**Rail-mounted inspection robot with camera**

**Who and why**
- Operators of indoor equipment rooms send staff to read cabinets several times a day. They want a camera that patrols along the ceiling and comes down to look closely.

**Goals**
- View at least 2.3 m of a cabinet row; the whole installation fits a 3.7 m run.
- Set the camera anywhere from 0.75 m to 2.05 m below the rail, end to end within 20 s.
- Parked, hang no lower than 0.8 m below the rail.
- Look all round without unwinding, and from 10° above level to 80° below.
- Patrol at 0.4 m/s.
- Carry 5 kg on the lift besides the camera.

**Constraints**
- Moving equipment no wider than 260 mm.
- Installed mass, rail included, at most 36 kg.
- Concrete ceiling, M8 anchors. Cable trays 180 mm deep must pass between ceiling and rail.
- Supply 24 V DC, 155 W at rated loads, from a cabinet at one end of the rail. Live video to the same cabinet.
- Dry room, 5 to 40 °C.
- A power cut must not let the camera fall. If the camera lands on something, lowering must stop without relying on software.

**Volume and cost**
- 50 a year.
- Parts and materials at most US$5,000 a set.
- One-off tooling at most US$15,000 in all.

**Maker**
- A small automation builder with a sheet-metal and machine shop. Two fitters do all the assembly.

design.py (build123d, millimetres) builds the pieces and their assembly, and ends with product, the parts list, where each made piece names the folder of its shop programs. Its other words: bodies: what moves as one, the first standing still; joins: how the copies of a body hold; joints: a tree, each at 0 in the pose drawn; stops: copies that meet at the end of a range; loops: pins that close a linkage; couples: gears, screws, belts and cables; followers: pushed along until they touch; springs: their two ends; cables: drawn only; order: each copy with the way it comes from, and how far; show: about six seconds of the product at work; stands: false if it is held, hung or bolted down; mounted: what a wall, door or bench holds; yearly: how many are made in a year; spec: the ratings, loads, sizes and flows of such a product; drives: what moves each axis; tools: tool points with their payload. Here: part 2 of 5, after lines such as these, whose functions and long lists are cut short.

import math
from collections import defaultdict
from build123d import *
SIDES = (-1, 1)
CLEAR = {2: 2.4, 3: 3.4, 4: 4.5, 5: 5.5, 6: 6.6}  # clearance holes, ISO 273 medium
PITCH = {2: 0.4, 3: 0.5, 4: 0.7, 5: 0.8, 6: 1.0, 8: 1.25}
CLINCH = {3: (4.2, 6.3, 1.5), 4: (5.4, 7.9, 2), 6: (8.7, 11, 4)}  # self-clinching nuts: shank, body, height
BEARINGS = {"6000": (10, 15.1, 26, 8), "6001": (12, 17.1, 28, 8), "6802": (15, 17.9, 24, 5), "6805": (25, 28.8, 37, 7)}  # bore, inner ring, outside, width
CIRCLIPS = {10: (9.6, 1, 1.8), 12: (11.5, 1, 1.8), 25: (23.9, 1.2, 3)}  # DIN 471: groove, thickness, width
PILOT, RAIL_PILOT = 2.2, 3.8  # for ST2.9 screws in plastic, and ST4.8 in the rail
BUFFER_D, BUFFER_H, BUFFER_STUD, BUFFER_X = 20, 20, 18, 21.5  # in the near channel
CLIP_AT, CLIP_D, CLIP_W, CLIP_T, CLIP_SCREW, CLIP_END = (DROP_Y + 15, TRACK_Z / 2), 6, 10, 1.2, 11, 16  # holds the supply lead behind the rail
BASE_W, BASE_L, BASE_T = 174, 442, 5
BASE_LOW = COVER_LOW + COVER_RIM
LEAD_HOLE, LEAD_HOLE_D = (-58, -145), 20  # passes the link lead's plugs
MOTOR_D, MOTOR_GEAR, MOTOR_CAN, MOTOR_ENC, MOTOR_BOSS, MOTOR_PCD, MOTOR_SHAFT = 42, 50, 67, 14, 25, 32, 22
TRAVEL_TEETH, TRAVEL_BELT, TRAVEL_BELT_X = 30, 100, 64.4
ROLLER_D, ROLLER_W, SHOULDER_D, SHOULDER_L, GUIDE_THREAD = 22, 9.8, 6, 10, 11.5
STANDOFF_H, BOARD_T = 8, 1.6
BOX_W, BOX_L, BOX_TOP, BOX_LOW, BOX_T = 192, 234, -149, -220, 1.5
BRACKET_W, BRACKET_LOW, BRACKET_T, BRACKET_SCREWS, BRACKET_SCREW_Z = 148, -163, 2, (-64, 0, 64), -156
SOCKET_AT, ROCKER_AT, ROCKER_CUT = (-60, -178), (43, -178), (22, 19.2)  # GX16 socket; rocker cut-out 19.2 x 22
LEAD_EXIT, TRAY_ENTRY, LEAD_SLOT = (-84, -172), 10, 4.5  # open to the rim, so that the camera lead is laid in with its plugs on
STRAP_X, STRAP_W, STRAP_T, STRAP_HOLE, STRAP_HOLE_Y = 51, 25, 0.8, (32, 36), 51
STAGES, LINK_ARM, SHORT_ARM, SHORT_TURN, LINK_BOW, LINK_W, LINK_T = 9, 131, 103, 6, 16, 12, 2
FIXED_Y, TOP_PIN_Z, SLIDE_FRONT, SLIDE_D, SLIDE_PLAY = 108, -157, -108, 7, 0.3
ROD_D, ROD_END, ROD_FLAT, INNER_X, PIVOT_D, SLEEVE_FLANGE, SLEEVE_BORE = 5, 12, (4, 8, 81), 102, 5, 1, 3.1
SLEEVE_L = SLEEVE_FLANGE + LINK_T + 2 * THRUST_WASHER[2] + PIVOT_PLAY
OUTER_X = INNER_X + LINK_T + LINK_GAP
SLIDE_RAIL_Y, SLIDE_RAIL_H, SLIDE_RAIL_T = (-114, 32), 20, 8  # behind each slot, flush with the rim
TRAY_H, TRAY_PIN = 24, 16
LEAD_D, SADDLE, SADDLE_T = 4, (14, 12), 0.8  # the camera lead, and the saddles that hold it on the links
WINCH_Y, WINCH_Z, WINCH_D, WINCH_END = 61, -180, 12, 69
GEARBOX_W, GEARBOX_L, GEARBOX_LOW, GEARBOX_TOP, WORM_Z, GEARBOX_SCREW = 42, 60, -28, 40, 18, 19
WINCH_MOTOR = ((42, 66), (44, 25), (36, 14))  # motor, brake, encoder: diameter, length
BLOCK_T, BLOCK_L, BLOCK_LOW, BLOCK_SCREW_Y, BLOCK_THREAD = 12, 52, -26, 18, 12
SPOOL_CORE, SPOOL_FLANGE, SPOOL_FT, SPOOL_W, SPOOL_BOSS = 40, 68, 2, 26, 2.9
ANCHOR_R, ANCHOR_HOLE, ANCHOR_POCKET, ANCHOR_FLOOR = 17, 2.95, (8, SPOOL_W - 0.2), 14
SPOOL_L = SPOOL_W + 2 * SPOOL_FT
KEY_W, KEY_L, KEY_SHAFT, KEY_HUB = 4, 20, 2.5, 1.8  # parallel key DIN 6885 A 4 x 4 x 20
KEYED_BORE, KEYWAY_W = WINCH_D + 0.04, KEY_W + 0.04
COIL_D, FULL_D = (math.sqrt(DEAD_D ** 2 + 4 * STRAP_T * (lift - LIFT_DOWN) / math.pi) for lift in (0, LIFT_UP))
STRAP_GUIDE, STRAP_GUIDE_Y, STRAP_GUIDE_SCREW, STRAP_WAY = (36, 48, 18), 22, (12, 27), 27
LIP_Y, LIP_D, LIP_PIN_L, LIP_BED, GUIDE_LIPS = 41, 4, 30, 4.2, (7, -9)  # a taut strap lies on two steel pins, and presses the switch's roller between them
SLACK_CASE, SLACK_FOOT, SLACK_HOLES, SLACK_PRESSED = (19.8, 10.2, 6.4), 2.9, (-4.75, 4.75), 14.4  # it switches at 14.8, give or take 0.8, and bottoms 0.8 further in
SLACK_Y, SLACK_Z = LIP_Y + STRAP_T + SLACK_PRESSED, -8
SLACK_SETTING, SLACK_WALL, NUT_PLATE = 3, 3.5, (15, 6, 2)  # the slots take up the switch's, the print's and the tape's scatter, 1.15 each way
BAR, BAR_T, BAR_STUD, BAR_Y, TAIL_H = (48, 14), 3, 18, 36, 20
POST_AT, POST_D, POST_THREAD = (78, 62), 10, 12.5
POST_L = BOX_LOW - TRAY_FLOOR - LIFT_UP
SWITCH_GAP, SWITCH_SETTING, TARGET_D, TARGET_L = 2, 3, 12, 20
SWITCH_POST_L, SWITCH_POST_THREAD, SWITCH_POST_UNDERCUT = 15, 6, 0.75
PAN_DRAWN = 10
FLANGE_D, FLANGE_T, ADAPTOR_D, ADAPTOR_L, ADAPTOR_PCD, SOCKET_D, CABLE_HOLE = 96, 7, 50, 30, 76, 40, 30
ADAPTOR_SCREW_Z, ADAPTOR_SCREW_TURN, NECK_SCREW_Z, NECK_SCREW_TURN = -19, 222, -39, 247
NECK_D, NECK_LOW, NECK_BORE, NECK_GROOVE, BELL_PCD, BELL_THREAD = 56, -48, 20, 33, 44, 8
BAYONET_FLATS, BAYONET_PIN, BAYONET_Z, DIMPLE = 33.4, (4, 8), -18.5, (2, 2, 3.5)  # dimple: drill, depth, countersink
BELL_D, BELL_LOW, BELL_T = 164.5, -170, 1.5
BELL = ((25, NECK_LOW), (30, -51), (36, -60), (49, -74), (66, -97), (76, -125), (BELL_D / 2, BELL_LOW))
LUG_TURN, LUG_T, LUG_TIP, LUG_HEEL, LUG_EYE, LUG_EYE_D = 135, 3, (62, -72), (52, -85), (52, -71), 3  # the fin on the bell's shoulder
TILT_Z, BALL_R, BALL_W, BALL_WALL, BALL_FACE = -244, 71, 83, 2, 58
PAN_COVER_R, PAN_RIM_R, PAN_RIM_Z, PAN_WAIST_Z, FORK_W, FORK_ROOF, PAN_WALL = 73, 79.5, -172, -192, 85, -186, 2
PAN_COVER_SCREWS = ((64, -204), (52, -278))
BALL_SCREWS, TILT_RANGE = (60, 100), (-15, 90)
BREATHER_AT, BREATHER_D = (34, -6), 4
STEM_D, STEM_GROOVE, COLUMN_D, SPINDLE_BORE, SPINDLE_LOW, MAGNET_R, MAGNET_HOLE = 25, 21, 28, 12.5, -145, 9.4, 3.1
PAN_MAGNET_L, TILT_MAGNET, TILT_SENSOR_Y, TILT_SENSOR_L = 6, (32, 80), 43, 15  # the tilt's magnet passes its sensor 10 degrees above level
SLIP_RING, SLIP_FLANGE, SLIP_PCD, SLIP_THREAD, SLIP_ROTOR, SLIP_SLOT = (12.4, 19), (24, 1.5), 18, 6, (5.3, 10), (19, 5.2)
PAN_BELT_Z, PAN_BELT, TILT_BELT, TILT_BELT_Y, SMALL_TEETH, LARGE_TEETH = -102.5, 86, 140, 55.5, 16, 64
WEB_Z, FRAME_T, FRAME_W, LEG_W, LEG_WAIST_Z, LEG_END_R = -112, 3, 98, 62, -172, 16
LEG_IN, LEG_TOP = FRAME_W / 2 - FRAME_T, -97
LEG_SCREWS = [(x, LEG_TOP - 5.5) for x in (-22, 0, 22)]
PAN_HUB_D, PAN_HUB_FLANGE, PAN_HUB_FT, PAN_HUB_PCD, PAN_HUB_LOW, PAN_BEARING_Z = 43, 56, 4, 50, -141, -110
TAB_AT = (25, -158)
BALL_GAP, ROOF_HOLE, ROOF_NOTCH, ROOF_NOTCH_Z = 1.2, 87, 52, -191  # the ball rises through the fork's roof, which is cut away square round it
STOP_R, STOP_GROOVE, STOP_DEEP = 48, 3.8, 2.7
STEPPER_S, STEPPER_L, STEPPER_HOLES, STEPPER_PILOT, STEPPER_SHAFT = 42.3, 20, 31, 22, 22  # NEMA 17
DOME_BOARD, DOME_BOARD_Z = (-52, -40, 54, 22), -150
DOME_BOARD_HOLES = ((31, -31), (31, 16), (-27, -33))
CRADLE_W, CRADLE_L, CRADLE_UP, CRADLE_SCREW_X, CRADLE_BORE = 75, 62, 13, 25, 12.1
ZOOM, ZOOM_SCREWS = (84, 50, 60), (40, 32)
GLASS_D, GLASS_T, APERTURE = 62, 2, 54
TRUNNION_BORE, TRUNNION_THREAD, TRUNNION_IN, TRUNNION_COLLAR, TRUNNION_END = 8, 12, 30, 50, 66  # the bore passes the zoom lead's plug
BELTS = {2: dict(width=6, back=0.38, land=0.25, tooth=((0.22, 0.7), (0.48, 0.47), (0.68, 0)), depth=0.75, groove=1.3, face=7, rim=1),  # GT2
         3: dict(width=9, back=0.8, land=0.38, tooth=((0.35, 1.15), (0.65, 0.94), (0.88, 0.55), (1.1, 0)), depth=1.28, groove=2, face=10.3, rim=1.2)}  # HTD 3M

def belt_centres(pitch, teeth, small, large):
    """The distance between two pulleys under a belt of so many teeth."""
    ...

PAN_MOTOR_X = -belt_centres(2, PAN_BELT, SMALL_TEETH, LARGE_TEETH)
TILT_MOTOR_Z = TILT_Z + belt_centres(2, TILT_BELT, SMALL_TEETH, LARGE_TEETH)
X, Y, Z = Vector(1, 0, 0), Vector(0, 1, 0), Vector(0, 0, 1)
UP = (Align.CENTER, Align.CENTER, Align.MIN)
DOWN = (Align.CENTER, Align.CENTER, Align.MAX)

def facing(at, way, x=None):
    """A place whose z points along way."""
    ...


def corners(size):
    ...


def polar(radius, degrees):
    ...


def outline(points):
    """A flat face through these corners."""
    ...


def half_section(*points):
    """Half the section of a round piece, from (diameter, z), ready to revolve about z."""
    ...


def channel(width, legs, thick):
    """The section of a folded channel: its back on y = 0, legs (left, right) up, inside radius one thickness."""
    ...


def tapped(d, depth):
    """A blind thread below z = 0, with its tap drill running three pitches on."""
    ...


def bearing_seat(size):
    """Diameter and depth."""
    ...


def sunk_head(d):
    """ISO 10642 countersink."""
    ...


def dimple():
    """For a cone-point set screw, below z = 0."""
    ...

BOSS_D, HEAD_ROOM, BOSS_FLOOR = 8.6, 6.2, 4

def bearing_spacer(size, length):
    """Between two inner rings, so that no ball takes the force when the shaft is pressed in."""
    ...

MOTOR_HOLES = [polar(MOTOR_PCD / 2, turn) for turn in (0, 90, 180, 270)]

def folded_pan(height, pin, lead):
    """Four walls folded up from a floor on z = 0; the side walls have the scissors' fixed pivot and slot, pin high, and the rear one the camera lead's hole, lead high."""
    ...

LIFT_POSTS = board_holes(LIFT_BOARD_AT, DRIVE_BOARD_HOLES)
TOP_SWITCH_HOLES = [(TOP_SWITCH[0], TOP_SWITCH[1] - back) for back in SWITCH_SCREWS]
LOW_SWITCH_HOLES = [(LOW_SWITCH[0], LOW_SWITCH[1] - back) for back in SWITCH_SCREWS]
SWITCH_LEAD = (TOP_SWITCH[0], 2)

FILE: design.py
STRAP_GUIDE_HOLES = [(i * STRAP_X + j * STRAP_GUIDE_SCREW[0], STRAP_GUIDE_SCREW[1]) for i in SIDES for j in SIDES]


def make_lift_box():
    """It is opened on the bench, with the stack folded on its posts and the strap bars off; the winch's leads reach to lay the bracket beside it."""
    with BuildPart() as box:
        add(folded_pan(BOX_TOP - BOX_LOW, TOP_PIN_Z - BOX_LOW, LEAD_EXIT[1] - BOX_LOW))
        with BuildSketch():
            with Locations(*[(side * STRAP_X, STRAP_HOLE_Y) for side in SIDES]):
                RectangleRounded(*STRAP_HOLE, 1)
            with Locations(*STRAP_GUIDE_HOLES):
                Circle(CLEAR[3] / 2)
            with Locations(*LIFT_POSTS):
                Circle(CLINCH[3][0] / 2)
            with Locations(*TOP_SWITCH_HOLES):
                SlotCenterToCenter(SWITCH_SETTING, CLEAR[3], rotation=90)  # sets the gap to the post
            with Locations(SWITCH_LEAD):
                Circle(4)
        extrude(amount=BOX_T, mode=Mode.SUBTRACT)
        with Locations(*[facing((x, 0, BRACKET_SCREW_Z - BOX_LOW), Y) for x in BRACKET_SCREWS]):
            Cylinder(CLINCH[4][0] / 2, 2 * BOX_L, mode=Mode.SUBTRACT)
        with BuildSketch(Plane.XZ.offset(BOX_L / 2)):
            with Locations((SOCKET_AT[0], SOCKET_AT[1] - BOX_LOW)):
                Circle(16.2 / 2)
            with Locations((ROCKER_AT[0], ROCKER_AT[1] - BOX_LOW)):
                Rectangle(*ROCKER_CUT)
        extrude(amount=-BOX_T, mode=Mode.SUBTRACT)
        with BuildSketch(Plane.YZ.offset(BOX_W / 2)):
            with Locations(*[(y, z - BOX_LOW) for y, z in LOW_SWITCH_HOLES]):
                SlotCenterToCenter(SWITCH_SETTING, CLEAR[3])  # sets the lowest point
        extrude(amount=-BOX_T, mode=Mode.SUBTRACT)
    return box.part


def make_strap_guide():
    """Hangs under the box's floor, z = 0, with its upper lip standing through it; the slack switch is clamped to a slotted wall behind the strap."""
    (width, length, depth), lips, front = STRAP_GUIDE, LIP_Y - LIP_D / 2, STRAP_HOLE_Y - STRAP_HOLE[1] / 2 + 1
    upper, wall = GUIDE_LIPS[0], SLACK_CASE[2] / 2
    with BuildPart() as guide:
        with Locations((0, STRAP_GUIDE_Y, 0)):
            Box(width, length, depth, align=(Align.CENTER, Align.MIN, Align.MAX))
        fillet(guide.edges().filter_by(Axis.Z), 3)
        with BuildSketch(Plane.YZ):
            add(outline([(front, 0), (lips + LIP_D, 0), (lips + LIP_D, upper), (front, upper)]))
            with Locations((lips, upper)):
                Circle(LIP_D)
        extrude(amount=STRAP_HOLE[0] / 2 - 0.5, both=True)
        with BuildSketch(Plane.YZ):  # the strap's way, with room for it to give between the lips
            with Locations((lips - 0.5, upper)):
                Rectangle(LIP_D + 5, 2 * depth, align=(Align.MIN, Align.MAX))
                Rectangle(3 * LIP_D, depth, align=(Align.CENTER, Align.MIN))
        extrude(amount=STRAP_WAY / 2, both=True, mode=Mode.SUBTRACT)
        with Locations(*[facing((0, lips, z), X) for z in GUIDE_LIPS]):
            Hole(LIP_BED / 2)
        with Locations((wall, LIP_Y + LIP_D + 1, 0)):
            Box(width, length, depth, align=(Align.MAX, Align.MIN, Align.MAX), mode=Mode.SUBTRACT)
        with BuildSketch(Plane.YZ.offset(wall)):
            with Locations(*[(SLACK_Y, SLACK_Z + z) for z in SLACK_HOLES]):
                SlotCenterToCenter(SLACK_SETTING, CLEAR[2])
        extrude(amount=SLACK_WALL, mode=Mode.SUBTRACT)
        with Locations((wall + SLACK_WALL, SLACK_Y, 0)):  # the nut plate is dropped in from above
            Box(NUT_PLATE[2] + 0.8, NUT_PLATE[1] + SLACK_SETTING + 0.6, NUT_PLATE[0] / 2 - SLACK_Z + 0.3, align=(Align.MIN, Align.CENTER, Align.MAX), mode=Mode.SUBTRACT)
        with Locations(*[(side * STRAP_GUIDE_SCREW[0], STRAP_GUIDE_SCREW[1]) for side in SIDES]):
            Hole(PILOT / 2, 13)
    return guide.part


def make_switch_nut_plate():
    """Takes both screws of a slack switch, and slides with it."""
    with BuildPart() as plate:
        with BuildSketch():
            RectangleRounded(*NUT_PLATE[:2], 1)
        extrude(amount=NUT_PLATE[2])
        with Locations(*[(x, 0) for x in SLACK_HOLES]):
            Hole(2 / 2)
    return plate.part


ADAPTOR_HOLES = [polar(ADAPTOR_PCD / 2, turn) for turn in (0, 90, 180, 270)]
LOAD_HOLES = corners((120, 208))  # free nuts for the 5 kg load, outside the bell, and in front of and behind the sliding rod's way
BAR_STUDS = [(i * STRAP_X + j * BAR_STUD, BAR_Y) for i in SIDES for j in SIDES]
POST_STUDS = [(side * POST_AT[0], POST_AT[1]) for side in SIDES[::-1]]


def make_tray():
    with BuildPart() as tray:
        add(folded_pan(TRAY_H, TRAY_PIN, TRAY_ENTRY))
        with BuildSketch():
            Circle(CABLE_HOLE / 2)
            with Locations(*ADAPTOR_HOLES, *LOAD_HOLES):
                Circle(CLINCH[6][0] / 2)
            with Locations(*BAR_STUDS, *POST_STUDS):
                Circle(4 / 2)  # flush M4 studs
        extrude(amount=BOX_T, mode=Mode.SUBTRACT)
    return tray.part


SHORT_END = polar(SHORT_ARM, SHORT_TURN)


def link_spine(upper_end):
    """An S of two arcs, so that the links nest when folded."""
    lower = Edge.make_three_point_arc((-LINK_ARM, 0), (-LINK_ARM / 2, LINK_BOW), (0, 0))
    return lower, Edge.make_tangent_arc((0, 0), lower % 1, upper_end)


def scissor_link(upper_end, holes):
    """Holes at the lower end, the middle and the upper end."""
    lower, upper = link_spine(upper_end)
    edges = [[arc.position_at(t) + Z.cross(arc.tangent_at(t)) * side * LINK_W / 2 for arc in (lower, upper) for t in (0, 0.5, 1)] for side in SIDES]
    with BuildPart() as link:
        with BuildSketch():
            with BuildLine():
                for edge in edges:
                    ThreePointArc(*edge[:3])
                    ThreePointArc(*edge[3:])
                ThreePointArc(edges[0][0], lower @ 0 - (lower % 0) * LINK_W / 2, edges[1][0])
                ThreePointArc(edges[0][5], upper @ 1 + (upper % 1) * LINK_W / 2, edges[1][5])
            make_face()
            for at, d in zip(((-LINK_ARM, 0), (0, 0), upper_end), holes):
                with Locations(at):
                    Circle(d / 2, mode=Mode.SUBTRACT)
        extrude(amount=LINK_T / 2, both=True)
    return link.part


SLEEVE_D, ROD_HOLE = PIVOT_D - 0.06, 3.1  # the links' holes are jig-drilled or reamed, and masked from the powder


def make_inner_link():
    return scissor_link((LINK_ARM, 0), (ROD_HOLE, 3, ROD_HOLE))


def make_inner_end_link():
    return scissor_link(SHORT_END, (ROD_HOLE, 3, ROD_HOLE))


def make_outer_link():
    return scissor_link((LINK_ARM, 0), (PIVOT_D,) * 3)


def make_outer_end_link():
    return scissor_link(SHORT_END, (PIVOT_D, PIVOT_D, ROD_HOLE))


def make_cross_rod():
    """Its M3 ends carry the links and sleeves; a spanner holds it by the flats."""
    (across, width, at), tip = ROD_FLAT, INNER_X + ROD_END
    end = [(ROD_D, INNER_X), (3, INNER_X), (3, tip - 0.4), (2.2, tip), (0, tip)]
    with BuildPart() as rod:
        revolve(half_section(*[(d, -z) for d, z in end[::-1]], *end), Axis.Z)
        with Locations(*[facing((side * across / 2, 0, at), side * X) for side in SIDES]):
            Box(ROD_D, width, ROD_D, align=UP, mode=Mode.SUBTRACT)
    return rod.part


def make_pivot_sleeve():
    """The nut clamps it on the inner link, and the outer link turns on it between two thrust washers."""
    with BuildPart() as sleeve:
        revolve(half_section((SLEEVE_BORE, 0), (9, 0), (9, SLEEVE_FLANGE), (SLEEVE_D, SLEEVE_FLANGE), (SLEEVE_D, SLEEVE_L - 0.2), (SLEEVE_D - 0.4, SLEEVE_L), (SLEEVE_BORE, SLEEVE_L)), Axis.Z)
    return sleeve.part


BUSH_GAP, BUSH_NOSE, BUSH_BORE = INNER_X - BOX_W / 2 - 0.3, 10, ROD_D - 0.05


def make_slider_bush():
    """Pressed on a rod's end, and shut in between the link and the wall; its nose turns in the box's wall, or runs in the tray's slide rail."""
    with BuildPart() as bush:
        revolve(half_section((BUSH_BORE, 0), (12, 0), (12, BUSH_GAP), (SLIDE_D, BUSH_GAP), (SLIDE_D, BUSH_GAP + BUSH_NOSE - 0.5),
                             (SLIDE_D - 0.6, BUSH_GAP + BUSH_NOSE), (BUSH_BORE, BUSH_GAP + BUSH_NOSE)), Axis.Z)
    return bush.part


STUD_L, STUD_HEAD, STUD_FLATS = OUTER_X - BOX_W / 2 + BOX_T + 0.3, 2, 9
SLIDER_STUD_L, SLIDER_THREAD = STUD_L + SLIDE_RAIL_T, 7.5


def wall_stud(length):
    """Carries an outer end link; its head lies inside."""
    with BuildPart() as stud:
        revolve(half_section((0, 0), (SLIDE_D - 0.6, 0), (SLIDE_D, 0.3), (SLIDE_D, length), (11, length), (11, length + STUD_HEAD), (0, length + STUD_HEAD)), Axis.Z)
        with Locations(*[facing((side * STUD_FLATS / 2, 0, length), side * X) for side in SIDES]):
            Box(11, 11, 2, align=UP, mode=Mode.SUBTRACT)
    return stud.part


def make_link_stud():
    """The fixed pivot in the tray's wall."""
    with BuildPart() as stud:
        add(wall_stud(STUD_L))
        Hole(3 / 2)
    return stud.part


def make_slider_stud():
    """Runs in the box's slide rail; the thread in its head takes the switch target."""
    with BuildPart() as stud:
        add(wall_stud(SLIDER_STUD_L))
        with Locations(facing((0, 0, 0), -Z), facing((0, 0, SLIDER_STUD_L + STUD_HEAD), Z)):
            add(tapped(3, SLIDER_THREAD), mode=Mode.SUBTRACT)
    return stud.part


def make_strap_bar():
    """Lies in the strap's sewn loop, between nuts on two studs; they level the tray, so that both stop posts meet the box together."""
    with BuildPart() as bar:
        with BuildSketch():
            RectangleRounded(*BAR, 3)
            with Locations(*[(side * BAR_STUD, 0) for side in SIDES]):
                Circle(CLEAR[4] / 2, mode=Mode.SUBTRACT)
        extrude(amount=BAR_T)
    return bar.part


def make_switch_target():
    """On a sliding stud's head: it reaches over the lower limit switch, which sees steel."""
    with BuildPart() as target:
        Cylinder(TARGET_D / 2, TARGET_L, align=UP)
        Hole(CLEAR[3] / 2)
    return target.part


def make_stop_post():
    """One outside each strap, so that the tray meets the box square with both straps taut; the right one trips the top switch first"""
    with BuildPart() as post:
        Cylinder(POST_D / 2, POST_L, align=UP)
        chamfer(post.edges().sort_by(Axis.Z)[-1], 0.5)
        with Locations(facing((0, 0, 0), -Z)):
            add(tapped(4, POST_THREAD), mode=Mode.SUBTRACT)
    return post.part


BLOCK_TOP = BASE_LOW - BRACKET_T - WINCH_Z
GEARBOX_HOLES = [(side * GEARBOX_SCREW, -GEARBOX_SCREW) for side in SIDES]


def winch_block_blank():
    with BuildSketch() as blank:
        with Locations((0, BLOCK_LOW)):
            Rectangle(BLOCK_L, BLOCK_TOP - BLOCK_LOW, align=(Align.CENTER, Align.MIN))
        fillet(blank.vertices().group_by(Axis.Y)[0], 5)
    return blank.face()


def make_winch_block():
    """The shaft's axis is z; z = 0 lies on the gearbox, y is the height."""
    seat, width = bearing_seat("6001")
    with BuildPart() as block:
        extrude(winch_block_blank(), amount=BLOCK_T, dir=Z)
        with Locations((0, 0, BLOCK_T)):
            CounterBoreHole(seat / 2 - 2, seat / 2, width)
        with Locations(*GEARBOX_HOLES):
            Hole(CLEAR[4] / 2)
        with Locations(*[facing((side * BLOCK_SCREW_Y, BLOCK_TOP, BLOCK_T / 2), Y) for side in SIDES]):
            add(tapped(5, BLOCK_THREAD), mode=Mode.SUBTRACT)
    return block.part


KEY_SPOTS = (-STRAP_X, 0, STRAP_X)
SPOOL_CLIP = STRAP_X + SPOOL_L / 2 + 0.1


def make_winch_shaft():
    groove, clip, _ = CIRCLIPS[WINCH_D]
    end = [(WINCH_D, SPOOL_CLIP), (groove, SPOOL_CLIP), (groove, SPOOL_CLIP + clip + 0.1), (WINCH_D, SPOOL_CLIP + clip + 0.1), (WINCH_D, WINCH_END - 0.5), (WINCH_D - 1, WINCH_END), (0, WINCH_END)]
    with BuildPart() as shaft:
        revolve(half_section(*[(d, -z) for d, z in end[::-1]], *end), Axis.Z)
        with BuildSketch(Plane.YZ.offset(WINCH_D / 2 - KEY_SHAFT)):
            with Locations(*[(0, z) for z in KEY_SPOTS]):
                SlotOverall(KEY_L, KEY_W, rotation=90)
        extrude(amount=KEY_W, mode=Mode.SUBTRACT)
    return shaft.part


def keyed_bore(length):
    with BuildPart() as room:
        Cylinder(KEYED_BORE / 2, length)
        Box(WINCH_D / 2 + KEY_HUB, KEYWAY_W, length, align=(Align.MIN, Align.CENTER, Align.CENTER))
    return room.part


def anchor_pocket():
    """The strap's sewn loop lies sunk in the core, so that the turns wind round."""
    with BuildSketch(Plane(facing((-ANCHOR_FLOOR, 0, SPOOL_L / 2), -X))) as pocket:
        RectangleRounded(*ANCHOR_POCKET, 3.2)
    return pocket.sketch.face()


def make_spool():
    """z = 0 is its outer face; the boss bears on the bearing's inner ring."""
    with BuildPart() as spool:
        revolve(half_section((0, 0), (SPOOL_FLANGE, 0), (SPOOL_FLANGE, SPOOL_FT), (SPOOL_CORE, SPOOL_FT), (SPOOL_CORE, SPOOL_L - SPOOL_FT), (SPOOL_FLANGE, SPOOL_L - SPOOL_FT),
                             (SPOOL_FLANGE, SPOOL_L), (17, SPOOL_L), (17, SPOOL_L + SPOOL_BOSS), (0, SPOOL_L + SPOOL_BOSS)), Axis.Z)
        add(keyed_bore(3 * SPOOL_L), mode=Mode.SUBTRACT)
        extrude(anchor_pocket(), amount=SPOOL_CORE / 2, dir=-X, mode=Mode.SUBTRACT)
        with Locations((-ANCHOR_R, 0)):
            Hole(ANCHOR_HOLE / 2)  # for the pin through the loop
    return spool.part


# Dome


def radial(radius, turn, z):
    x, y = polar(1, turn)
    return facing((radius * x, radius * y, z), (x, y, 0), Z)


def thirds(first):
    return [first + 120 * k for k in range(3)]


BAYONET_TURNS = [ADAPTOR_SCREW_TURN + PAN_DRAWN + side * 90 for side in SIDES]


def make_adaptor():
    with BuildPart() as adaptor:
        revolve(half_section((CABLE_HOLE, 0), (FLANGE_D, 0), (FLANGE_D, 1.5 - FLANGE_T), (FLANGE_D - 3, -FLANGE_T), (ADAPTOR_D + 4, -FLANGE_T), (ADAPTOR_D, -FLANGE_T - 2),
                             (ADAPTOR_D, -ADAPTOR_L), (SOCKET_D + 1, -ADAPTOR_L), (SOCKET_D, 0.5 - ADAPTOR_L), (SOCKET_D, 1 - FLANGE_T), (CABLE_HOLE, 1 - FLANGE_T)), Axis.Z)
        with Locations(*[facing((x, y, -FLANGE_T), -Z) for x, y in ADAPTOR_HOLES]):
            CounterSinkHole(CLEAR[6] / 2, sunk_head(6) / 2, FLANGE_T, 90)
        with Locations(radial(ADAPTOR_D / 2, ADAPTOR_SCREW_TURN + PAN_DRAWN, ADAPTOR_SCREW_Z)):
            Cylinder(5 / 2, 8, align=DOWN, mode=Mode.SUBTRACT)
        with Locations(*[radial(ADAPTOR_D / 2, turn, BAYONET_Z) for turn in BAYONET_TURNS]):
            Cylinder(BAYONET_PIN[0] / 2, 8, align=DOWN, mode=Mode.SUBTRACT)
    return adaptor.part


GROOVE_W = 5.2
BELL_HOLES = [polar(BELL_PCD / 2, turn + 60) for turn in thirds(NECK_SCREW_TURN)]


def make_neck():
    """Its flats pass the adaptor's pins, and a quarter turn hangs it on them by the groove; a cone screw in the dimple then locks and clocks it."""
    spigot, low, high = SOCKET_D - 0.1, ADAPTOR_SCREW_Z - GROOVE_W / 2, ADAPTOR_SCREW_Z + GROOVE_W / 2
    with BuildPart() as neck:
        revolve(half_section((NECK_BORE, -FLANGE_T), (spigot - 2, -FLANGE_T), (spigot, -FLANGE_T - 1), (spigot, high), (NECK_GROOVE, high), (NECK_GROOVE, low), (spigot, low),
                             (spigot, -ADAPTOR_L), (NECK_D - 4, -ADAPTOR_L), (NECK_D, -ADAPTOR_L - 2), (NECK_D, NECK_LOW), (STEM_D + 1, NECK_LOW), (STEM_D, NECK_LOW + 0.5),
                             (STEM_D, -ADAPTOR_L + 1), (NECK_BORE, -ADAPTOR_L + 1)), Axis.Z)
        with Locations(*[radial(BAYONET_FLATS / 2, ADAPTOR_SCREW_TURN + turn, ADAPTOR_SCREW_Z) for turn in (0, 180)]):
            Box(ADAPTOR_L, SOCKET_D, 5, align=(Align.MIN, Align.CENTER, Align.MIN), mode=Mode.SUBTRACT)
        with Locations(radial(NECK_GROOVE / 2, ADAPTOR_SCREW_TURN, ADAPTOR_SCREW_Z)):
            add(dimple(), mode=Mode.SUBTRACT)
        with Locations(*[radial(NECK_D / 2, turn, NECK_SCREW_Z) for turn in thirds(NECK_SCREW_TURN)]):
            Cylinder(5 / 2, 18, align=DOWN, mode=Mode.SUBTRACT)
        with Locations(*[facing((x, y, NECK_LOW), -Z) for x, y in BELL_HOLES]):
            add(tapped(3, BELL_THREAD), mode=Mode.SUBTRACT)
    return neck.part


def bell_arcs(depth):
    """The bell's profile (radius, z) as tangent arcs, that far under its outside."""
    arcs, way = [], X
    for start, end in zip(BELL, BELL[1:]):
        skin = Edge.make_tangent_arc(start, way, end)
        arcs.append(Edge.make_three_point_arc(*[skin @ t - Z.cross(skin % t) * depth for t in (0, 0.5, 1)]))
        way = skin % 1
    return arcs


BELL_HOLE = STEM_D + 0.4


def make_bell():
    outside, inside = bell_arcs(0), bell_arcs(BELL_T)
    with BuildPart() as bell:
        with BuildSketch(Plane.XZ):
            with BuildLine():
                add(outside + inside)
                Line(outside[-1] @ 1, inside[-1] @ 1)
                Polyline(inside[0] @ 0, (BELL_HOLE / 2, NECK_LOW - BELL_T), (BELL_HOLE / 2, NECK_LOW), outside[0] @ 0)
            make_face()
        revolve(axis=Axis.Z)
        with Locations(*[(x, y, NECK_LOW) for x, y in BELL_HOLES]):
            Hole(CLEAR[3] / 2, 2 * BELL_T)
    return bell.part


def make_bell_lug():
    """The eye for a safety lanyard, TIG welded on before the powder; x is the radius and y the height."""
    with BuildPart() as lug:
        with BuildSketch() as fin:
            add(outline([BELL[1], LUG_TIP, LUG_HEEL, (BELL[1][0], LUG_HEEL[1])]))
            fillet(fin.vertices().sort_by(Axis.X)[-1], 2)
            with BuildLine():
                add(bell_arcs(0))
                Polyline(BELL[-1], (0, BELL_LOW), (0, NECK_LOW), BELL[0])
            make_face(mode=Mode.SUBTRACT)
        extrude(amount=LUG_T / 2, both=True)
        with Locations(LUG_EYE):
            Hole(LUG_EYE_D / 2)
    return lug.part


SLIP_HOLES = [polar(SLIP_PCD / 2, turn) for turn in thirds(90)]


def make_spindle():
    """The hollow post round which the camera pans; three set screws hold it by the groove, and one of them clocks it by the dimple."""
    stem, seat, collar = STEM_D - 0.05, BEARINGS["6805"][0], NECK_LOW - BELL_T
    groove, clip, _ = CIRCLIPS[seat]
    low, high = NECK_SCREW_Z - GROOVE_W / 2, NECK_SCREW_Z + GROOVE_W / 2
    with BuildPart() as spindle:
        revolve(half_section((SPINDLE_BORE, -ADAPTOR_L), (stem - 2, -ADAPTOR_L), (stem, -ADAPTOR_L - 1), (stem, high), (STEM_GROOVE, high), (STEM_GROOVE, low), (stem, low),
                             (stem, collar), (COLUMN_D + 6, collar), (COLUMN_D + 6, collar - 5), (COLUMN_D - 0.03, collar - 5), (COLUMN_D - 0.03, PAN_BEARING_Z), (seat, PAN_BEARING_Z),
                             (seat, PAN_HUB_LOW), (groove, PAN_HUB_LOW), (groove, PAN_HUB_LOW - clip - 0.1), (seat, PAN_HUB_LOW - clip - 0.1), (seat, SPINDLE_LOW + 0.5),
                             (seat - 1, SPINDLE_LOW), (SPINDLE_BORE, SPINDLE_LOW)), Axis.Z)
        with Locations(facing((0, -MAGNET_R, SPINDLE_LOW), -Z)):
            Hole(MAGNET_HOLE / 2, PAN_MAGNET_L)  # home magnet
        with Locations(*[facing((x, y, SPINDLE_LOW), -Z) for x, y in SLIP_HOLES]):
            add(tapped(2, SLIP_THREAD), mode=Mode.SUBTRACT)
        with Locations(radial(STEM_GROOVE / 2, NECK_SCREW_TURN, NECK_SCREW_Z)):
            add(dimple(), mode=Mode.SUBTRACT)
    return spindle.part


PAN_HUB_HOLES = [polar(PAN_HUB_PCD / 2, turn) for turn in thirds(0)]


def make_pan_hub():
    seat, width = bearing_seat("6805")
    top, pilot = WEB_Z + PAN_HUB_FT, PAN_HUB_D
    with BuildPart() as hub:
        revolve(half_section((seat + 1, top), (PAN_HUB_FLANGE, top), (PAN_HUB_FLANGE, WEB_Z), (pilot, WEB_Z), (pilot, PAN_HUB_LOW + 0.5), (pilot - 1, PAN_HUB_LOW), (seat + 1, PAN_HUB_LOW),
                             (seat, PAN_HUB_LOW + 0.5), (seat, PAN_HUB_LOW + width), (seat - 3, PAN_HUB_LOW + width), (seat - 3, PAN_BEARING_Z - width), (seat, PAN_BEARING_Z - width), (seat, top - 0.5)), Axis.Z)
        with Locations(*[(x, y, top) for x, y in PAN_HUB_HOLES]):
            Hole(3 / 2, PAN_HUB_FT)
    return hub.part


def make_pan_spacer():
    return bearing_spacer("6805", PAN_BEARING_Z - PAN_HUB_LOW - 2 * BEARINGS["6805"][3])


def stepper_cutout():
    """Pilot and screw slots for a NEMA 17, which slides along x to tighten its belt."""
    with BuildSketch() as cutout:
        SlotCenterToCenter(1.5, STEPPER_PILOT + 0.3)
        with Locations(*corners((STEPPER_HOLES, STEPPER_HOLES))):
            SlotCenterToCenter(1.5, CLEAR[3])
    return cutout.sketch

def make_pan_plate():
    """Carries the hub and the pan motor; the legs are screwed to its two flanges."""
    low, flat, tip = WEB_Z - FRAME_T, LEG_IN - 2 * FRAME_T, PAN_MOTOR_X - STEPPER_S / 2 - 1
    half = [(LEG_W / 2 + 7, flat - 9), (LEG_W / 2, flat - 2), (-LEG_W / 2, flat - 2), (tip + 5, 23), (tip, 16)]
    with BuildPart() as plate:
        extrude(Plane.YZ * Pos(0, low) * channel(2 * LEG_IN, (LEG_TOP - low,) * 2, FRAME_T), amount=LEG_W / 2, both=True)
        with BuildSketch(Plane.XY.offset(WEB_Z)):
            add(outline(half + [(x, -y) for x, y in half[::-1]]))
        extrude(amount=-FRAME_T)
        with BuildSketch(Plane.XY.offset(WEB_Z)):
            Circle(PAN_HUB_D / 2 + 0.15)
            with Locations(*PAN_HUB_HOLES, *DOME_BOARD_HOLES):
                Circle(CLEAR[3] / 2)
            with Locations((PAN_MOTOR_X, 0)):
                add(stepper_cutout())
        extrude(amount=-FRAME_T, mode=Mode.SUBTRACT)
        with BuildSketch(Plane.XZ):
            with Locations(*LEG_SCREWS):
                Circle(3 / 2)
        extrude(amount=FRAME_W, both=True, mode=Mode.SUBTRACT)
    return plate.part


def pan_leg_blank():
    with BuildSketch() as blank:
        add(outline([(-LEG_W / 2, LEG_TOP), (LEG_W / 2, LEG_TOP), (LEG_W / 2, LEG_WAIST_Z), (LEG_END_R, TILT_Z), (-LEG_END_R, TILT_Z), (-LEG_W / 2, LEG_WAIST_Z)]))
        fillet(blank.vertices().group_by(Axis.Y)[-1], 3)
        with Locations((0, TILT_Z)):
            Circle(LEG_END_R)
        with Locations(Location((0, TILT_MOTOR_Z), 90)):
            add(stepper_cutout(), mode=Mode.SUBTRACT)
        with Locations((0, LEG_WAIST_Z)):
            Circle(7, mode=Mode.SUBTRACT)  # the leads of zoom block and tilt sensor
    return blank.face()


LEG_M3 = [(side * TAB_AT[0], TAB_AT[1]) for side in SIDES] + [(0, TILT_Z + STOP_R)]


def make_pan_leg():
    """Both legs are alike: one carries the tilt motor, and the other the tilt's stop screw and home sensor; y is the height."""
    with BuildPart() as leg:
        extrude(pan_leg_blank(), amount=FRAME_T, dir=Z)
        with Locations((0, TILT_Z)):
            Hole(bearing_seat("6802")[0] / 2)
        with Locations((0, TILT_Z + TILT_MAGNET[0])):
            Hole(5 / 2)
        with Locations(*LEG_M3):
            Hole(3 / 2)
        with Locations(*[(x, y, FRAME_T) for x, y in LEG_SCREWS]):
            CounterSinkHole(CLEAR[3] / 2, sunk_head(3) / 2, FRAME_T, 90)
    return leg.part


def pan_cover_body(wall):
    r, rim = PAN_COVER_R - wall, PAN_RIM_R - wall
    with BuildPart() as body:
        with BuildSketch(Plane.XZ):
            with BuildLine():
                Polyline((0, TILT_Z - r), (0, PAN_RIM_Z + 5), (rim, PAN_RIM_Z + 5), (rim, PAN_RIM_Z + wall / 2))
                TangentArc((r, PAN_WAIST_Z), (rim, PAN_RIM_Z + wall / 2), tangent=(0, 1))
                Line((r, PAN_WAIST_Z), (r, TILT_Z))
                TangentArc((r, TILT_Z), (0, TILT_Z - r), tangent=(0, -1))
            make_face()
        revolve(axis=Axis.Z, revolution_arc=360)
    return body.part


def fork_gap(grow):
    with BuildPart() as gap:
        with BuildSketch(Plane.YZ):
            with Locations((0, FORK_ROOF + grow)):
                RectangleRounded(FORK_W + 2 * grow, 3 * BALL_R, 8 + grow, align=(Align.CENTER, Align.MAX))
        extrude(amount=BELL_D, both=True)
    return gap.part


def ball_body(radius, width):
    with BuildPart() as ball:
        Sphere(radius, rotation=(90, 0, 0))
        Box(3 * radius, width, 3 * radius, mode=Mode.INTERSECT)
    return ball.part


def make_pan_cover():
    """One of two like halves, on the +x side: screws go in through one arm and bite in the other."""
    with BuildPart() as room:
        add(pan_cover_body(PAN_WALL))
        add(fork_gap(PAN_WALL), mode=Mode.SUBTRACT)
        with BuildSketch(Plane.YZ):
            with Locations(*[(side * (y + BOSS_D), z) for y, z in PAN_COVER_SCREWS for side in SIDES]):
                SlotCenterToCenter(2 * BOSS_D, BOSS_D)  # bosses, joined to the wall
        extrude(amount=BELL_D, both=True, mode=Mode.SUBTRACT)
        with Locations(*[(TAB_AT[0] - 4, side * (FRAME_W / 2 + 1.5), PAN_WAIST_Z + 4) for side in SIDES]):
            Box(BALL_R, 3, 30, align=(Align.MIN, Align.CENTER, Align.MIN), mode=Mode.SUBTRACT)  # ribs under the tabs
    with BuildPart() as cover:
        add(pan_cover_body(0))
        add(room.part, mode=Mode.SUBTRACT)
        add(fork_gap(0), mode=Mode.SUBTRACT)
        with BuildSketch(Plane.XY.offset(ROOF_NOTCH_Z)):
            Circle(ROOF_HOLE / 2)
            Rectangle(ROOF_NOTCH, FORK_W + 3 * PAN_WALL)
        extrude(amount=PAN_RIM_Z - ROOF_NOTCH_Z, mode=Mode.SUBTRACT)
        add(Pos(0, 0, TILT_Z) * ball_body(BALL_R + BALL_GAP, FORK_W - 0.2), mode=Mode.SUBTRACT)
        with Locations(facing((0, 0, TILT_Z), Y)):
            Cylinder(9.5, FORK_W + 3 * PAN_WALL, mode=Mode.SUBTRACT)
        with Locations(facing((0, 0, TILT_Z + TILT_MAGNET[0]), Y)):
            Cylinder(CLEAR[6] / 2, FORK_W + 3 * PAN_WALL, mode=Mode.SUBTRACT)  # the home sensor
        with Locations(facing((0, 0, TILT_Z + STOP_R), Y)):
            Cylinder(CLEAR[4] / 2, FORK_W + 3 * PAN_WALL, mode=Mode.SUBTRACT)  # the stop screw
        split(bisect_by=Plane.YZ)
        with Locations(*[(TAB_AT[0] + 1, side * (FRAME_W / 2 + 1.5), PAN_RIM_Z) for side in SIDES]):
            Box(10, 3, TAB_AT[1] + 5 - PAN_RIM_Z, align=UP)
        with Locations(facing((TAB_AT[0], 0, TAB_AT[1]), Y)):
            Cylinder(CLEAR[3] / 2, 2 * FRAME_W, mode=Mode.SUBTRACT)
        with Locations(*[facing((0, y, z), X) for y, z in PAN_COVER_SCREWS]):
            Cylinder(CLEAR[3] / 2, BELL_D, align=UP, mode=Mode.SUBTRACT)
        with Locations(*[facing((BOSS_FLOOR, y, z), X) for y, z in PAN_COVER_SCREWS]):
            Cylinder(HEAD_ROOM / 2, BELL_D, align=UP, mode=Mode.SUBTRACT)
        with Locations(*[facing((0, -y, z), X) for y, z in PAN_COVER_SCREWS]):
            Cylinder(PILOT / 2, 11, align=UP, mode=Mode.SUBTRACT)
    return cover.part


def stop_groove():
    """The stop screw's tip meets its ends."""
    (up, down), spare = TILT_RANGE, math.degrees((STOP_GROOVE - 3) / 2 / STOP_R)
    with BuildPart() as groove:
        with BuildSketch(Plane.XZ.offset(BALL_W / 2)):
            SlotArc(Edge.make_circle(STOP_R, start_angle=90 + up + spare, end_angle=90 + down - spare), STOP_GROOVE)
        extrude(amount=-STOP_DEEP)
    return groove.part


def ball_shell(way):
    """Half of the tilting ball, about the tilt axis; way is 1 for the front and -1 for the rear."""
    with BuildPart() as room:
        add(ball_body(BALL_R - BALL_WALL, CRADLE_W))
        if way > 0:
            split(bisect_by=Plane.YZ.offset(BALL_FACE - 2 * GLASS_T), keep=Keep.BOTTOM)
        with Locations(*[facing((0, y, z), X) for y, z in corners(BALL_SCREWS)]):
            Cylinder(BOSS_D / 2, 2 * BALL_R, mode=Mode.SUBTRACT)
    with BuildPart() as shell:
        add(ball_body(BALL_R, BALL_W))
        add(room.part, mode=Mode.SUBTRACT)
        add(stop_groove(), mode=Mode.SUBTRACT)
        split(bisect_by=Plane.YZ, keep=Keep.TOP if way > 0 else Keep.BOTTOM)
        Cylinder(7.8, BALL_W + 2, rotation=(90, 0, 0), mode=Mode.SUBTRACT)
        with Locations(*[facing((way * CRADLE_SCREW_X, side * BALL_W / 2, 0), side * Y) for side in SIDES]):
            CounterSinkHole(CLEAR[3] / 2, sunk_head(3) / 2, 5, 90)
    return shell.part


TILT_MAGNET_SPOT = facing(Vector(TILT_MAGNET[0], -BALL_W / 2).rotate(Axis.Y, -TILT_MAGNET[1]), -Y)


def make_ball_front():
    with BuildPart() as shell:
        add(ball_shell(1))
        split(bisect_by=Plane.YZ.offset(BALL_FACE), keep=Keep.BOTTOM)
        with Locations(facing((BALL_FACE, 0, 0), X)):
            CounterBoreHole(APERTURE / 2, GLASS_D / 2 + 0.4, GLASS_T, 3 * GLASS_T)
        with Locations(*[facing((0, y, z), X) for y, z in corners(BALL_SCREWS)]):
            Cylinder(PILOT / 2, 11, align=UP, mode=Mode.SUBTRACT)
        with Locations(TILT_MAGNET_SPOT):
            Hole(3.3 / 2, 2)
    return shell.part


def make_ball_rear():
    with BuildPart() as shell:
        add(ball_shell(-1))
        with Locations(*[facing((0, y, z), -X) for y, z in corners(BALL_SCREWS)]):
            Cylinder(CLEAR[3] / 2, BALL_R, align=UP, mode=Mode.SUBTRACT)
        with Locations(*[facing((-BOSS_FLOOR, y, z), -X) for y, z in corners(BALL_SCREWS)]):
            Cylinder(HEAD_ROOM / 2, BALL_R, align=UP, mode=Mode.SUBTRACT)
        with Locations(*[facing((-BALL_R, side * BREATHER_AT[0], BREATHER_AT[1]), -X) for side in SIDES]):
            Hole(BREATHER_D / 2, BALL_R / 4)
    return shell.part


CRADLE_LOW = -ZOOM[2] / 2 - FRAME_T


def make_cradle():
    with BuildPart() as cradle:
        leg = CRADLE_UP - CRADLE_LOW
        extrude(Plane.YZ * Pos(0, CRADLE_LOW) * channel(CRADLE_W, (leg, leg), FRAME_T), amount=CRADLE_L / 2, both=True)
        fillet(cradle.edges().filter_by(Axis.Y).group_by(Axis.Z)[-1], 4)
        with Locations(*[(x, y, CRADLE_LOW + FRAME_T) for x, y in corners(ZOOM_SCREWS)]):
            Hole(CLEAR[3] / 2, FRAME_T)
        with BuildSketch(Plane.XZ):
            Circle(CRADLE_BORE / 2)
            with Locations(*[(side * CRADLE_SCREW_X, 0) for side in SIDES]):
                Circle(3 / 2)
        extrude(amount=CRADLE_W, both=True, mode=Mode.SUBTRACT)
    return cradle.part


TRUNNION_RELIEF = (10.5, 2)


def trunnion(bore_d, tip):
    """z is the distance from the dome's middle; its M12 x 1 end is nutted in the cradle."""
    seat, collar, shoulder, (neck, relief) = BEARINGS["6802"][0] + 0.01, BEARINGS["6802"][1] - 0.4, CRADLE_W / 2, TRUNNION_RELIEF
    return half_section((bore_d, TRUNNION_IN), (TRUNNION_THREAD - 1.4, TRUNNION_IN), (TRUNNION_THREAD, TRUNNION_IN + 0.7), (TRUNNION_THREAD, shoulder - relief), (neck, shoulder - relief),
                        (neck, shoulder), (seat, shoulder), (seat, TRUNNION_COLLAR), (collar, TRUNNION_COLLAR), (collar, TRUNNION_COLLAR + 1), *tip)


def make_cable_trunnion():
    with BuildPart() as pin:
        revolve(trunnion(TRUNNION_BORE, [(TRUNNION_BORE, TRUNNION_COLLAR + 1)]), Axis.Z)
    return pin.part


TRUNNION_FLAT = 8


def make_drive_trunnion():
    with BuildPart() as pin:
        revolve(trunnion(0, [(7.98, TRUNNION_COLLAR + 1), (7.98, TRUNNION_END - 0.4), (7.2, TRUNNION_END), (0, TRUNNION_END)]), Axis.Z)
        with Locations((3.5, 0, TRUNNION_END)):
            Box(4, 10, TRUNNION_FLAT, align=(Align.MIN, Align.CENTER, Align.MAX), mode=Mode.SUBTRACT)  # for the pulley's set screw
    return pin.part


def make_dome_board():
    """Its parts face down, so its y is the dome's -y."""
    x0, y0, x1, y1 = DOME_BOARD
    with BuildPart() as board:
        with BuildSketch():
            with Locations(((x0 + x1) / 2, -(y0 + y1) / 2)):
                RectangleRounded(x1 - x0, y1 - y0, 2)
            with Locations(*[(x, -y) for x, y in DOME_BOARD_HOLES]):
                Circle(3.2 / 2, mode=Mode.SUBTRACT)
            Circle(4, mode=Mode.SUBTRACT)  # a grommet in it carries the slip ring's rotor round
            SlotOverall(*SLIP_SLOT, mode=Mode.SUBTRACT)  # passes the rotor's plug
        extrude(amount=BOARD_T)
    return board.part


# Standard parts

CAP_HEADS = {2: 3.8, 3: 5.5, 4: 7, 5: 8.5, 6: 10}
KEYS = {3: 2, 4: 2.5, 5: 3, 6: 4}  # hexagon sockets of button and countersunk heads
CAP_KEYS = {2: 1.5, 3: 2.5, 4: 3, 5: 4, 6: 5}
FLATS = {3: 5.5, 4: 7, 8: 13}
WASHERS = {3: (3.2, 7, 0.5), 4: (4.3, 9, 0.8)}


def shank(d, length):
    return (0, -length), (0.77 * d, -length), (d, 0.12 * d - length)


def socket_screw(section, top, key, depth):
    with BuildPart() as screw:
        revolve(half_section(*section, (0, top)), Axis.Z)
        with BuildSketch(Plane.XY.offset(top)):
            RegularPolygon(key / 2, 6, major_radius=False)
        extrude(amount=-depth, mode=Mode.SUBTRACT)
    return screw.part


def make_cap_screw(d, length):
    head = CAP_HEADS[d]
    return socket_screw((*shank(d, length), (d, 0), (head, 0), (head, 0.9 * d), (0.9 * head, d)), d, CAP_KEYS[d], 0.55 * d)


def make_button_screw(d, length):
    return socket_screw((*shank(d, length), (d, 0), (1.9 * d, 0), (1.9 * d, 0.08 * d), (1.6 * d, 0.3 * d), (0.9 * d, 0.55 * d)), 0.55 * d, KEYS[d], 0.35 * d)


def make_sunk_screw(d, length):
    return socket_screw((*shank(d, length), (d, -0.62 * d), (2.24 * d, 0)), 0, KEYS[d], 0.44 * d)


def make_set_screw(d, length):
    return socket_screw((*shank(d, length), (d, 0)), 0, d / 2, min(0.6 * d, length / 2))


CONE_POINT = 1.9
CONE_SUNK = CONE_POINT - (5 - DIMPLE[2]) / 2  # in its dimple


def make_cone_screw(length):
    """ISO 4027 M5."""
    return socket_screw(((0, -length), (5 - 2 * CONE_POINT, -length), (5, CONE_POINT - length), (5, 0)), 0, 2.5, 3)


def make_pivot_screw():
    """ISO 7380-2 M3 x 12, at the two knuckles where a rod would meet the box."""
    return socket_screw((*shank(3, ROD_END), (3, 0), (6.9, 0), (6.9, 0.6), (5.2, 0.6), (4.4, 1.2), (2.7, 1.65)), 1.65, KEYS[3], 1)


def make_shoulder_screw():
    """ISO 7379, 6 x 10, M5."""
    return socket_screw((*shank(5, 9.5), (5, -2.4), (3.86, -2.4), (3.86, 0), (SHOULDER_D, 0), (SHOULDER_D, SHOULDER_L), (10, SHOULDER_L), (10, SHOULDER_L + 4.5)), SHOULDER_L + 4.5, 3, 2.4)


def make_tapping_screw(d, length):
    head, high = 1.9 * d, 0.83 * d
    with BuildPart() as screw:
        revolve(half_section((0, -length), (0.2 * d, -length), (d, 0.8 * d - length), (d, 0), (head, 0), (head, 0.58 * high), (0.65 * head, high), (0, high)), Axis.Z)
        with Locations(Location((0, 0, high), 0), Location((0, 0, high), 90)):
            Box(d, 0.22 * d, high, mode=Mode.SUBTRACT)
    return screw.part


def hexagon(flats, height, bore_d=0):
    with BuildPart() as prism:
        with BuildSketch():
            RegularPolygon(flats / 2, 6, major_radius=False)
            if bore_d:
                Circle(bore_d / 2, mode=Mode.SUBTRACT)
        extrude(amount=height)
    return prism.part


def ring(bore_d, outside, height):
    with BuildPart() as part:
        revolve(half_section((bore_d, 0), (outside, 0), (outside, height), (bore_d, height)), Axis.Z)
    return part.part


def make_anchor_bolt():
    with BuildPart() as bolt:
        add(hexagon(FLATS[8], 5.3))
        Cylinder(4, 30, align=DOWN)
    return bolt.part


def make_nut(d):
    return hexagon(FLATS[d], 0.8 * d, d)


def make_locknut(d):
    with BuildPart() as nut:
        add(make_nut(d))
        add(ring(d, FLATS[d] - 0.4, d + 1))
    return nut.part


def make_flanged_locknut():
    """Its flange keeps the outer link on the sleeve."""
    with BuildPart() as nut:
        add(make_locknut(3))
        add(ring(3, 8, 0.7))
    return nut.part


def make_thin_nut():
    return hexagon(FLATS[8], 4, 8)


def make_tilt_sensor_nut():
    return hexagon(7, 2.5, 5)


def make_trunnion_nut():
    return hexagon(17, 4, TRUNNION_THREAD)


def make_washer(d):
    return ring(*WASHERS[d])


def make_clinch_nut(d):
    neck, body, high = CLINCH[d]
    with BuildPart() as nut:
        revolve(half_section((d, -0.9), (neck, -0.9), (neck, 0), (body, 0), (body, high), (d, high)), Axis.Z)
    return nut.part


def make_clinch_standoff():
    return ring(3, CLINCH[3][0], STANDOFF_H)


def make_pin(d, length):
    with BuildPart() as pin:
        Cylinder(d / 2, length, align=UP)
        chamfer(pin.edges().filter_by(GeomType.CIRCLE), 0.1 * d)
    return pin.part


def make_clinch_stud(d, length):
    with BuildPart() as stud:
        Cylinder(d / 2, length, align=UP)
        chamfer(stud.edges().sort_by(Axis.Z)[-1], 0.12 * d)
    return stud.part


def make_board_post():
    with BuildPart() as post:
        add(hexagon(FLATS[3], STANDOFF_H))
        Cylinder(3 / 2, 4, align=DOWN)
        with Locations((0, 0, STANDOFF_H)):
            Hole(3 / 2, 5.5)
    return post.part


def make_switch_post():
    with BuildPart() as post:
        Cylinder(0.59 * FLATS[3], SWITCH_POST_L, align=UP)
        chamfer(post.edges().filter_by(GeomType.CIRCLE), 0.08 * FLATS[3])
        with BuildSketch():
            RegularPolygon(FLATS[3] / 2, 6, major_radius=False, rotation=30)
        extrude(amount=SWITCH_POST_L, mode=Mode.INTERSECT)
        with Locations((0, 0, SWITCH_POST_L)):
            Cylinder(3 / 2, SWITCH_POST_THREAD, align=DOWN, mode=Mode.SUBTRACT)
        Cylinder(3 / 2 - 0.65 * PITCH[3], SWITCH_POST_UNDERCUT, align=DOWN)
        with Locations((0, 0, -SWITCH_POST_UNDERCUT)):
            Cylinder(3 / 2, SWITCH_POST_THREAD - SWITCH_POST_UNDERCUT, align=DOWN)
        chamfer(post.edges().group_by(Axis.Z)[0], 0.6 * PITCH[3])
    return post.part


PILLAR_L = WEB_Z - FRAME_T - DOME_BOARD_Z


def make_pillar():
    with BuildPart() as pillar:
        add(hexagon(FLATS[3], PILLAR_L))
        with Locations(facing((0, 0, 0), -Z), facing((0, 0, PILLAR_L), Z)):
            Hole(3 / 2, 8)
    return pillar.part


def make_slot_nut():
    with BuildPart() as nut:
        Box(22, 13.5, 6.4, align=DOWN)
        chamfer(nut.edges().filter_by(Axis.X).group_by(Axis.Z)[0], 3)
        Box(22, 7.8, 1.2, align=UP)
        Hole(6 / 2)
    return nut.part


def make_circlip(d):
    groove, thick, wide = CIRCLIPS[d]
    with BuildPart() as clip:
        with BuildSketch():
            with Locations((0, 0.2 * wide)):
                Circle(groove / 2 + 0.8 * wide)
            with Locations((0, -groove / 2 + 1)):
                RectangleRounded(8, wide + 2, 1, align=(Align.CENTER, Align.MAX))
            Circle(groove / 2, mode=Mode.SUBTRACT)
            Rectangle(2.4, groove, align=(Align.CENTER, Align.MAX), mode=Mode.SUBTRACT)
            with Locations(*[(side * 2.7, -groove / 2 - wide / 2) for side in SIDES]):
                Circle(0.7, mode=Mode.SUBTRACT)
        extrude(amount=thick)
    return clip.part


def make_key():
    with BuildPart() as key:
        with BuildSketch():
            SlotOverall(KEY_L, KEY_W)
        extrude(amount=KEY_W)
    return key.part


def make_inner_ring(size):
    bore_d, race, _, width = BEARINGS[size]
    return ring(bore_d, race, width)


def make_outer_ring(size):
    _, race, outside, width = BEARINGS[size]
    return ring(race + 0.2, outside, width)


def make_flanged_ring():
    with BuildPart() as outer:
        add(make_outer_ring("6802"))
        add(ring(BEARINGS["6802"][2] - 1, 26, 1))
    return outer.part


def make_grommet():
    with BuildPart() as grommet:
        revolve(half_section((5, 1.5), (10, 1.5), (11, 0), (8, 0), (8, -BOX_T), (11, -BOX_T), (10, -BOX_T - 1.5), (5, -BOX_T - 1.5)), Axis.Z)
    return grommet.part


def make_snap_bush():
    with BuildPart() as bush:
        revolve(half_section(*[(LEAD_HOLE_D + more, z) for more, z in ((-2.4, 1.5), (3, 1.5), (3, 0), (-0.1, 0), (-0.1, -BASE_T), (0.8, -BASE_T), (-0.4, -BASE_T - 2), (-2.4, -BASE_T - 2))]), Axis.Z)
        Box(3, LEAD_HOLE_D, 4 * BASE_T, align=(Align.CENTER, Align.MIN, Align.CENTER), mode=Mode.SUBTRACT)
    return bush.part


def make_buffer():
    with BuildPart() as buffer:
        Cylinder(BUFFER_D / 2, BUFFER_H, align=UP)
        Cylinder(6 / 2, BUFFER_STUD, align=DOWN)
    return buffer.part


def make_cable_clip():
    """A P-clip, screwed shut; the lead runs along y."""
    with BuildPart() as clip:
        with BuildSketch(Plane.XZ):
            Rectangle(CLIP_END, 2 * CLIP_T, align=(Align.MIN, Align.MIN))
            with Locations((0, CLIP_D / 2 + CLIP_T)):
                Circle(CLIP_D / 2 + CLIP_T)
                Circle(CLIP_D / 2, mode=Mode.SUBTRACT)
        extrude(amount=CLIP_W / 2, both=True)
        with Locations((CLIP_SCREW, 0)):
            Hole(5.2 / 2)
    return clip.part


def make_saddle():
    """The lead runs along x, on the face to which the saddle is stuck."""
    with BuildPart() as saddle:
        with BuildSketch(Plane.YZ):
            Rectangle(SADDLE[1], SADDLE_T, align=(Align.CENTER, Align.MIN))
            for grow, mode in ((SADDLE_T, Mode.ADD), (0, Mode.SUBTRACT)):
                Rectangle(LEAD_D + 2 * grow, LEAD_D / 2, align=(Align.CENTER, Align.MIN), mode=mode)
                with Locations((0, LEAD_D / 2)):
                    Circle(LEAD_D / 2 + grow, mode=mode)
            split(bisect_by=Plane.XZ, keep=Keep.BOTTOM)
        extrude(amount=SADDLE[0] / 2, both=True)
    return saddle.part


# Bought drive parts

# pitch, teeth, bore, flange, hub, hub length, set screw and its length
PULLEYS = {"Travel pulley": (3, TRAVEL_TEETH, 8, 32, 20, 7.5, 4, 6), "Stepper pulley": (2, SMALL_TEETH, 5, 13, 13, 6, 3, 4),
           "Pan pulley": (2, LARGE_TEETH, COLUMN_D, 44, 36, 7, 3, 4), "Tilt pulley": (2, LARGE_TEETH, 8, 44, 20, 6, 3, 6)}


def pulley_screw_z(name):
    form = BELTS[PULLEYS[name][0]]
    return -form["face"] / 2 - form["rim"] - PULLEYS[name][5] / 2


def make_pulley(name):
    """z = 0 is the middle of the teeth, with the hub below."""
    pitch, teeth, bore_d, flange, hub, hub_l, screw, _ = PULLEYS[name]
    form = BELTS[pitch]
    tip, face, rim = teeth * pitch / (2 * math.pi) - form["land"], form["face"] / 2, form["rim"]
    groove = ((tip, -form["groove"] / 2), (tip - form["depth"], -0.3 * form["groove"]), (tip - form["depth"], 0.3 * form["groove"]), (tip, form["groove"] / 2))
    with BuildPart() as pulley:
        extrude(Pos(0, 0, -face) * outline([Vector(p).rotate(Axis.Z, 360 * k / teeth) for k in range(teeth) for p in groove]), amount=2 * face, dir=Z)
        with Locations(facing((0, 0, face), Z), facing((0, 0, -face), -Z)):
            Cylinder(flange / 2, rim, align=UP)
        with Locations((0, 0, -face - rim)):
            Cylinder(hub / 2, hub_l, align=DOWN)
        Hole(bore_d / 2)
        with Locations(*[radial(0, turn, pulley_screw_z(name)) for turn in (0, 90)]):
            Cylinder(screw / 2, hub, align=UP, mode=Mode.SUBTRACT)
    return pulley.part


def belt_runs(pitch, teeth, small, large):
    """Pitch radii, centres, the lean of the straight runs and their length."""
    r1, r2, centres = small * pitch / (2 * math.pi), large * pitch / (2 * math.pi), belt_centres(pitch, teeth, small, large)
    lean = math.asin((r1 - r2) / centres)
    return r1, r2, centres, lean, centres * math.cos(lean)


def make_belt(pitch, teeth, small, large):
    """Round a small pulley at the origin and a large one on +x."""
    (r1, r2, centres, lean, run), form = belt_runs(pitch, teeth, small, large), BELTS[pitch]
    wrap = r2 * (math.pi - 2 * lean)

    def spot(s, out):
        if s < run + wrap:
            turn, along = math.pi / 2 - lean - max(s - run, 0) / r2, min(s - run, 0)
            centre, radius = centres, r2 + out
        else:
            turn, along = lean - math.pi / 2 - max(s - 2 * run - wrap, 0) / r1, min(s - 2 * run - wrap, 0)
            centre, radius = 0, r1 + out
        return centre + radius * math.cos(turn) + along * math.sin(turn), radius * math.sin(turn) - along * math.cos(turn)

    tooth = [(-u, depth) for u, depth in form["tooth"][::-1]] + list(form["tooth"])
    back = [spot(s, form["back"]) for s in (0, run, run + wrap / 2, run + wrap, 2 * run + wrap, (2 * run + wrap + teeth * pitch) / 2)]
    with BuildPart() as belt:
        with BuildSketch():
            with BuildLine():
                Line(*back[:2])
                ThreePointArc(*back[1:4])
                Line(*back[3:5])
                ThreePointArc(*back[4:], back[0])
            make_face()
            add(outline([spot((k + 0.5) * pitch + u, -form["land"] - depth) for k in range(teeth) for u, depth in tooth]), mode=Mode.SUBTRACT)
        extrude(amount=form["width"] / 2, both=True)
    return belt.part


def flatted_shaft(d, across, length, flat, inside):
    with BuildPart() as shaft:
        with Locations((0, 0, -inside)):
            Cylinder(d / 2, length + inside, align=UP)
        with Locations((across - d / 2, 0, length)):
            Box(d, d, flat, align=(Align.MIN, Align.CENTER, Align.MAX), mode=Mode.SUBTRACT)
    return shaft.part


MOTOR_END = MOTOR_GEAR + MOTOR_CAN + MOTOR_ENC


def make_travel_motor():
    with BuildPart() as motor:
        revolve(half_section((8.1, 2.5), (MOTOR_BOSS, 2.5), (MOTOR_BOSS, 0), (MOTOR_D, 0), (MOTOR_D, -MOTOR_GEAR), (MOTOR_D - 2, -MOTOR_GEAR), (MOTOR_D - 2, -MOTOR_GEAR - 2), (MOTOR_D, -MOTOR_GEAR - 2),
                             (MOTOR_D, MOTOR_ENC - MOTOR_END), (MOTOR_D - 6, MOTOR_ENC - MOTOR_END), (MOTOR_D - 6, -MOTOR_END), (0, -MOTOR_END), (0, -14), (8.1, -14)), Axis.Z)
        with Locations(*MOTOR_HOLES):
            Hole(4 / 2, 8)
    return motor.part


def make_travel_motor_shaft():
    return flatted_shaft(8, 7, MOTOR_SHAFT, 16, 14)


def make_stepper():
    with BuildPart() as motor:
        Box(STEPPER_S, STEPPER_S, STEPPER_L, align=DOWN)
        chamfer(motor.edges().filter_by(Axis.Z), 4)
        with Locations(*corners((STEPPER_HOLES, STEPPER_HOLES))):
            Hole(3 / 2, 4.5)
        Cylinder(STEPPER_PILOT / 2, 2, align=UP)
        with Locations((0, 0, 2)):
            Hole(5.1 / 2, 16)
    return motor.part


def make_stepper_shaft():
    return flatted_shaft(5, 4.5, STEPPER_SHAFT, 15, 14)


WINCH_HUB = 20
WINCH_MOTOR_Y = [-GEARBOX_L / 2 - sum(length for _, length in WINCH_MOTOR[:k]) for k in range(4)]


def make_winch_motor():
    """z is the hollow output's axis, y the height; motor, brake and encoder lie toward -x."""
    with BuildPart() as motor:
        with BuildSketch():
            with Locations((0, (GEARBOX_LOW + GEARBOX_TOP) / 2)):
                RectangleRounded(GEARBOX_L, GEARBOX_TOP - GEARBOX_LOW, 5)
            Circle(WINCH_HUB / 2 + 0.05, mode=Mode.SUBTRACT)
        extrude(amount=GEARBOX_W / 2, both=True)
        for (d, length), start in zip(WINCH_MOTOR, WINCH_MOTOR_Y):
            with Locations(facing((start, WORM_Z, 0), -X)):
                Cylinder(d / 2, length, align=UP)
        with Locations(*[facing((x, y, side * GEARBOX_W / 2), side * Z) for x, y in GEARBOX_HOLES for side in SIDES]):
            Hole(4 / 2, 10)
    return motor.part


def make_winch_motor_hub():
    with BuildPart() as hub:
        Cylinder(WINCH_HUB / 2, GEARBOX_W)
        add(keyed_bore(2 * GEARBOX_W), mode=Mode.SUBTRACT)
    return hub.part


def make_strap_coil():
    """The turns that lie on a spool, with the sewn loop for the pin."""
    with BuildPart() as coil:
        add(ring(SPOOL_CORE, COIL_D, STRAP_W))
        with Locations((-ANCHOR_R, 0)):
            Box(SPOOL_CORE / 2 + STRAP_T - ANCHOR_R, 2 * STRAP_T, STRAP_W, align=(Align.MAX, Align.CENTER, Align.MIN))
            Cylinder(3 / 2 + STRAP_T, STRAP_W, align=UP)
            Hole(3 / 2)
    return coil.part
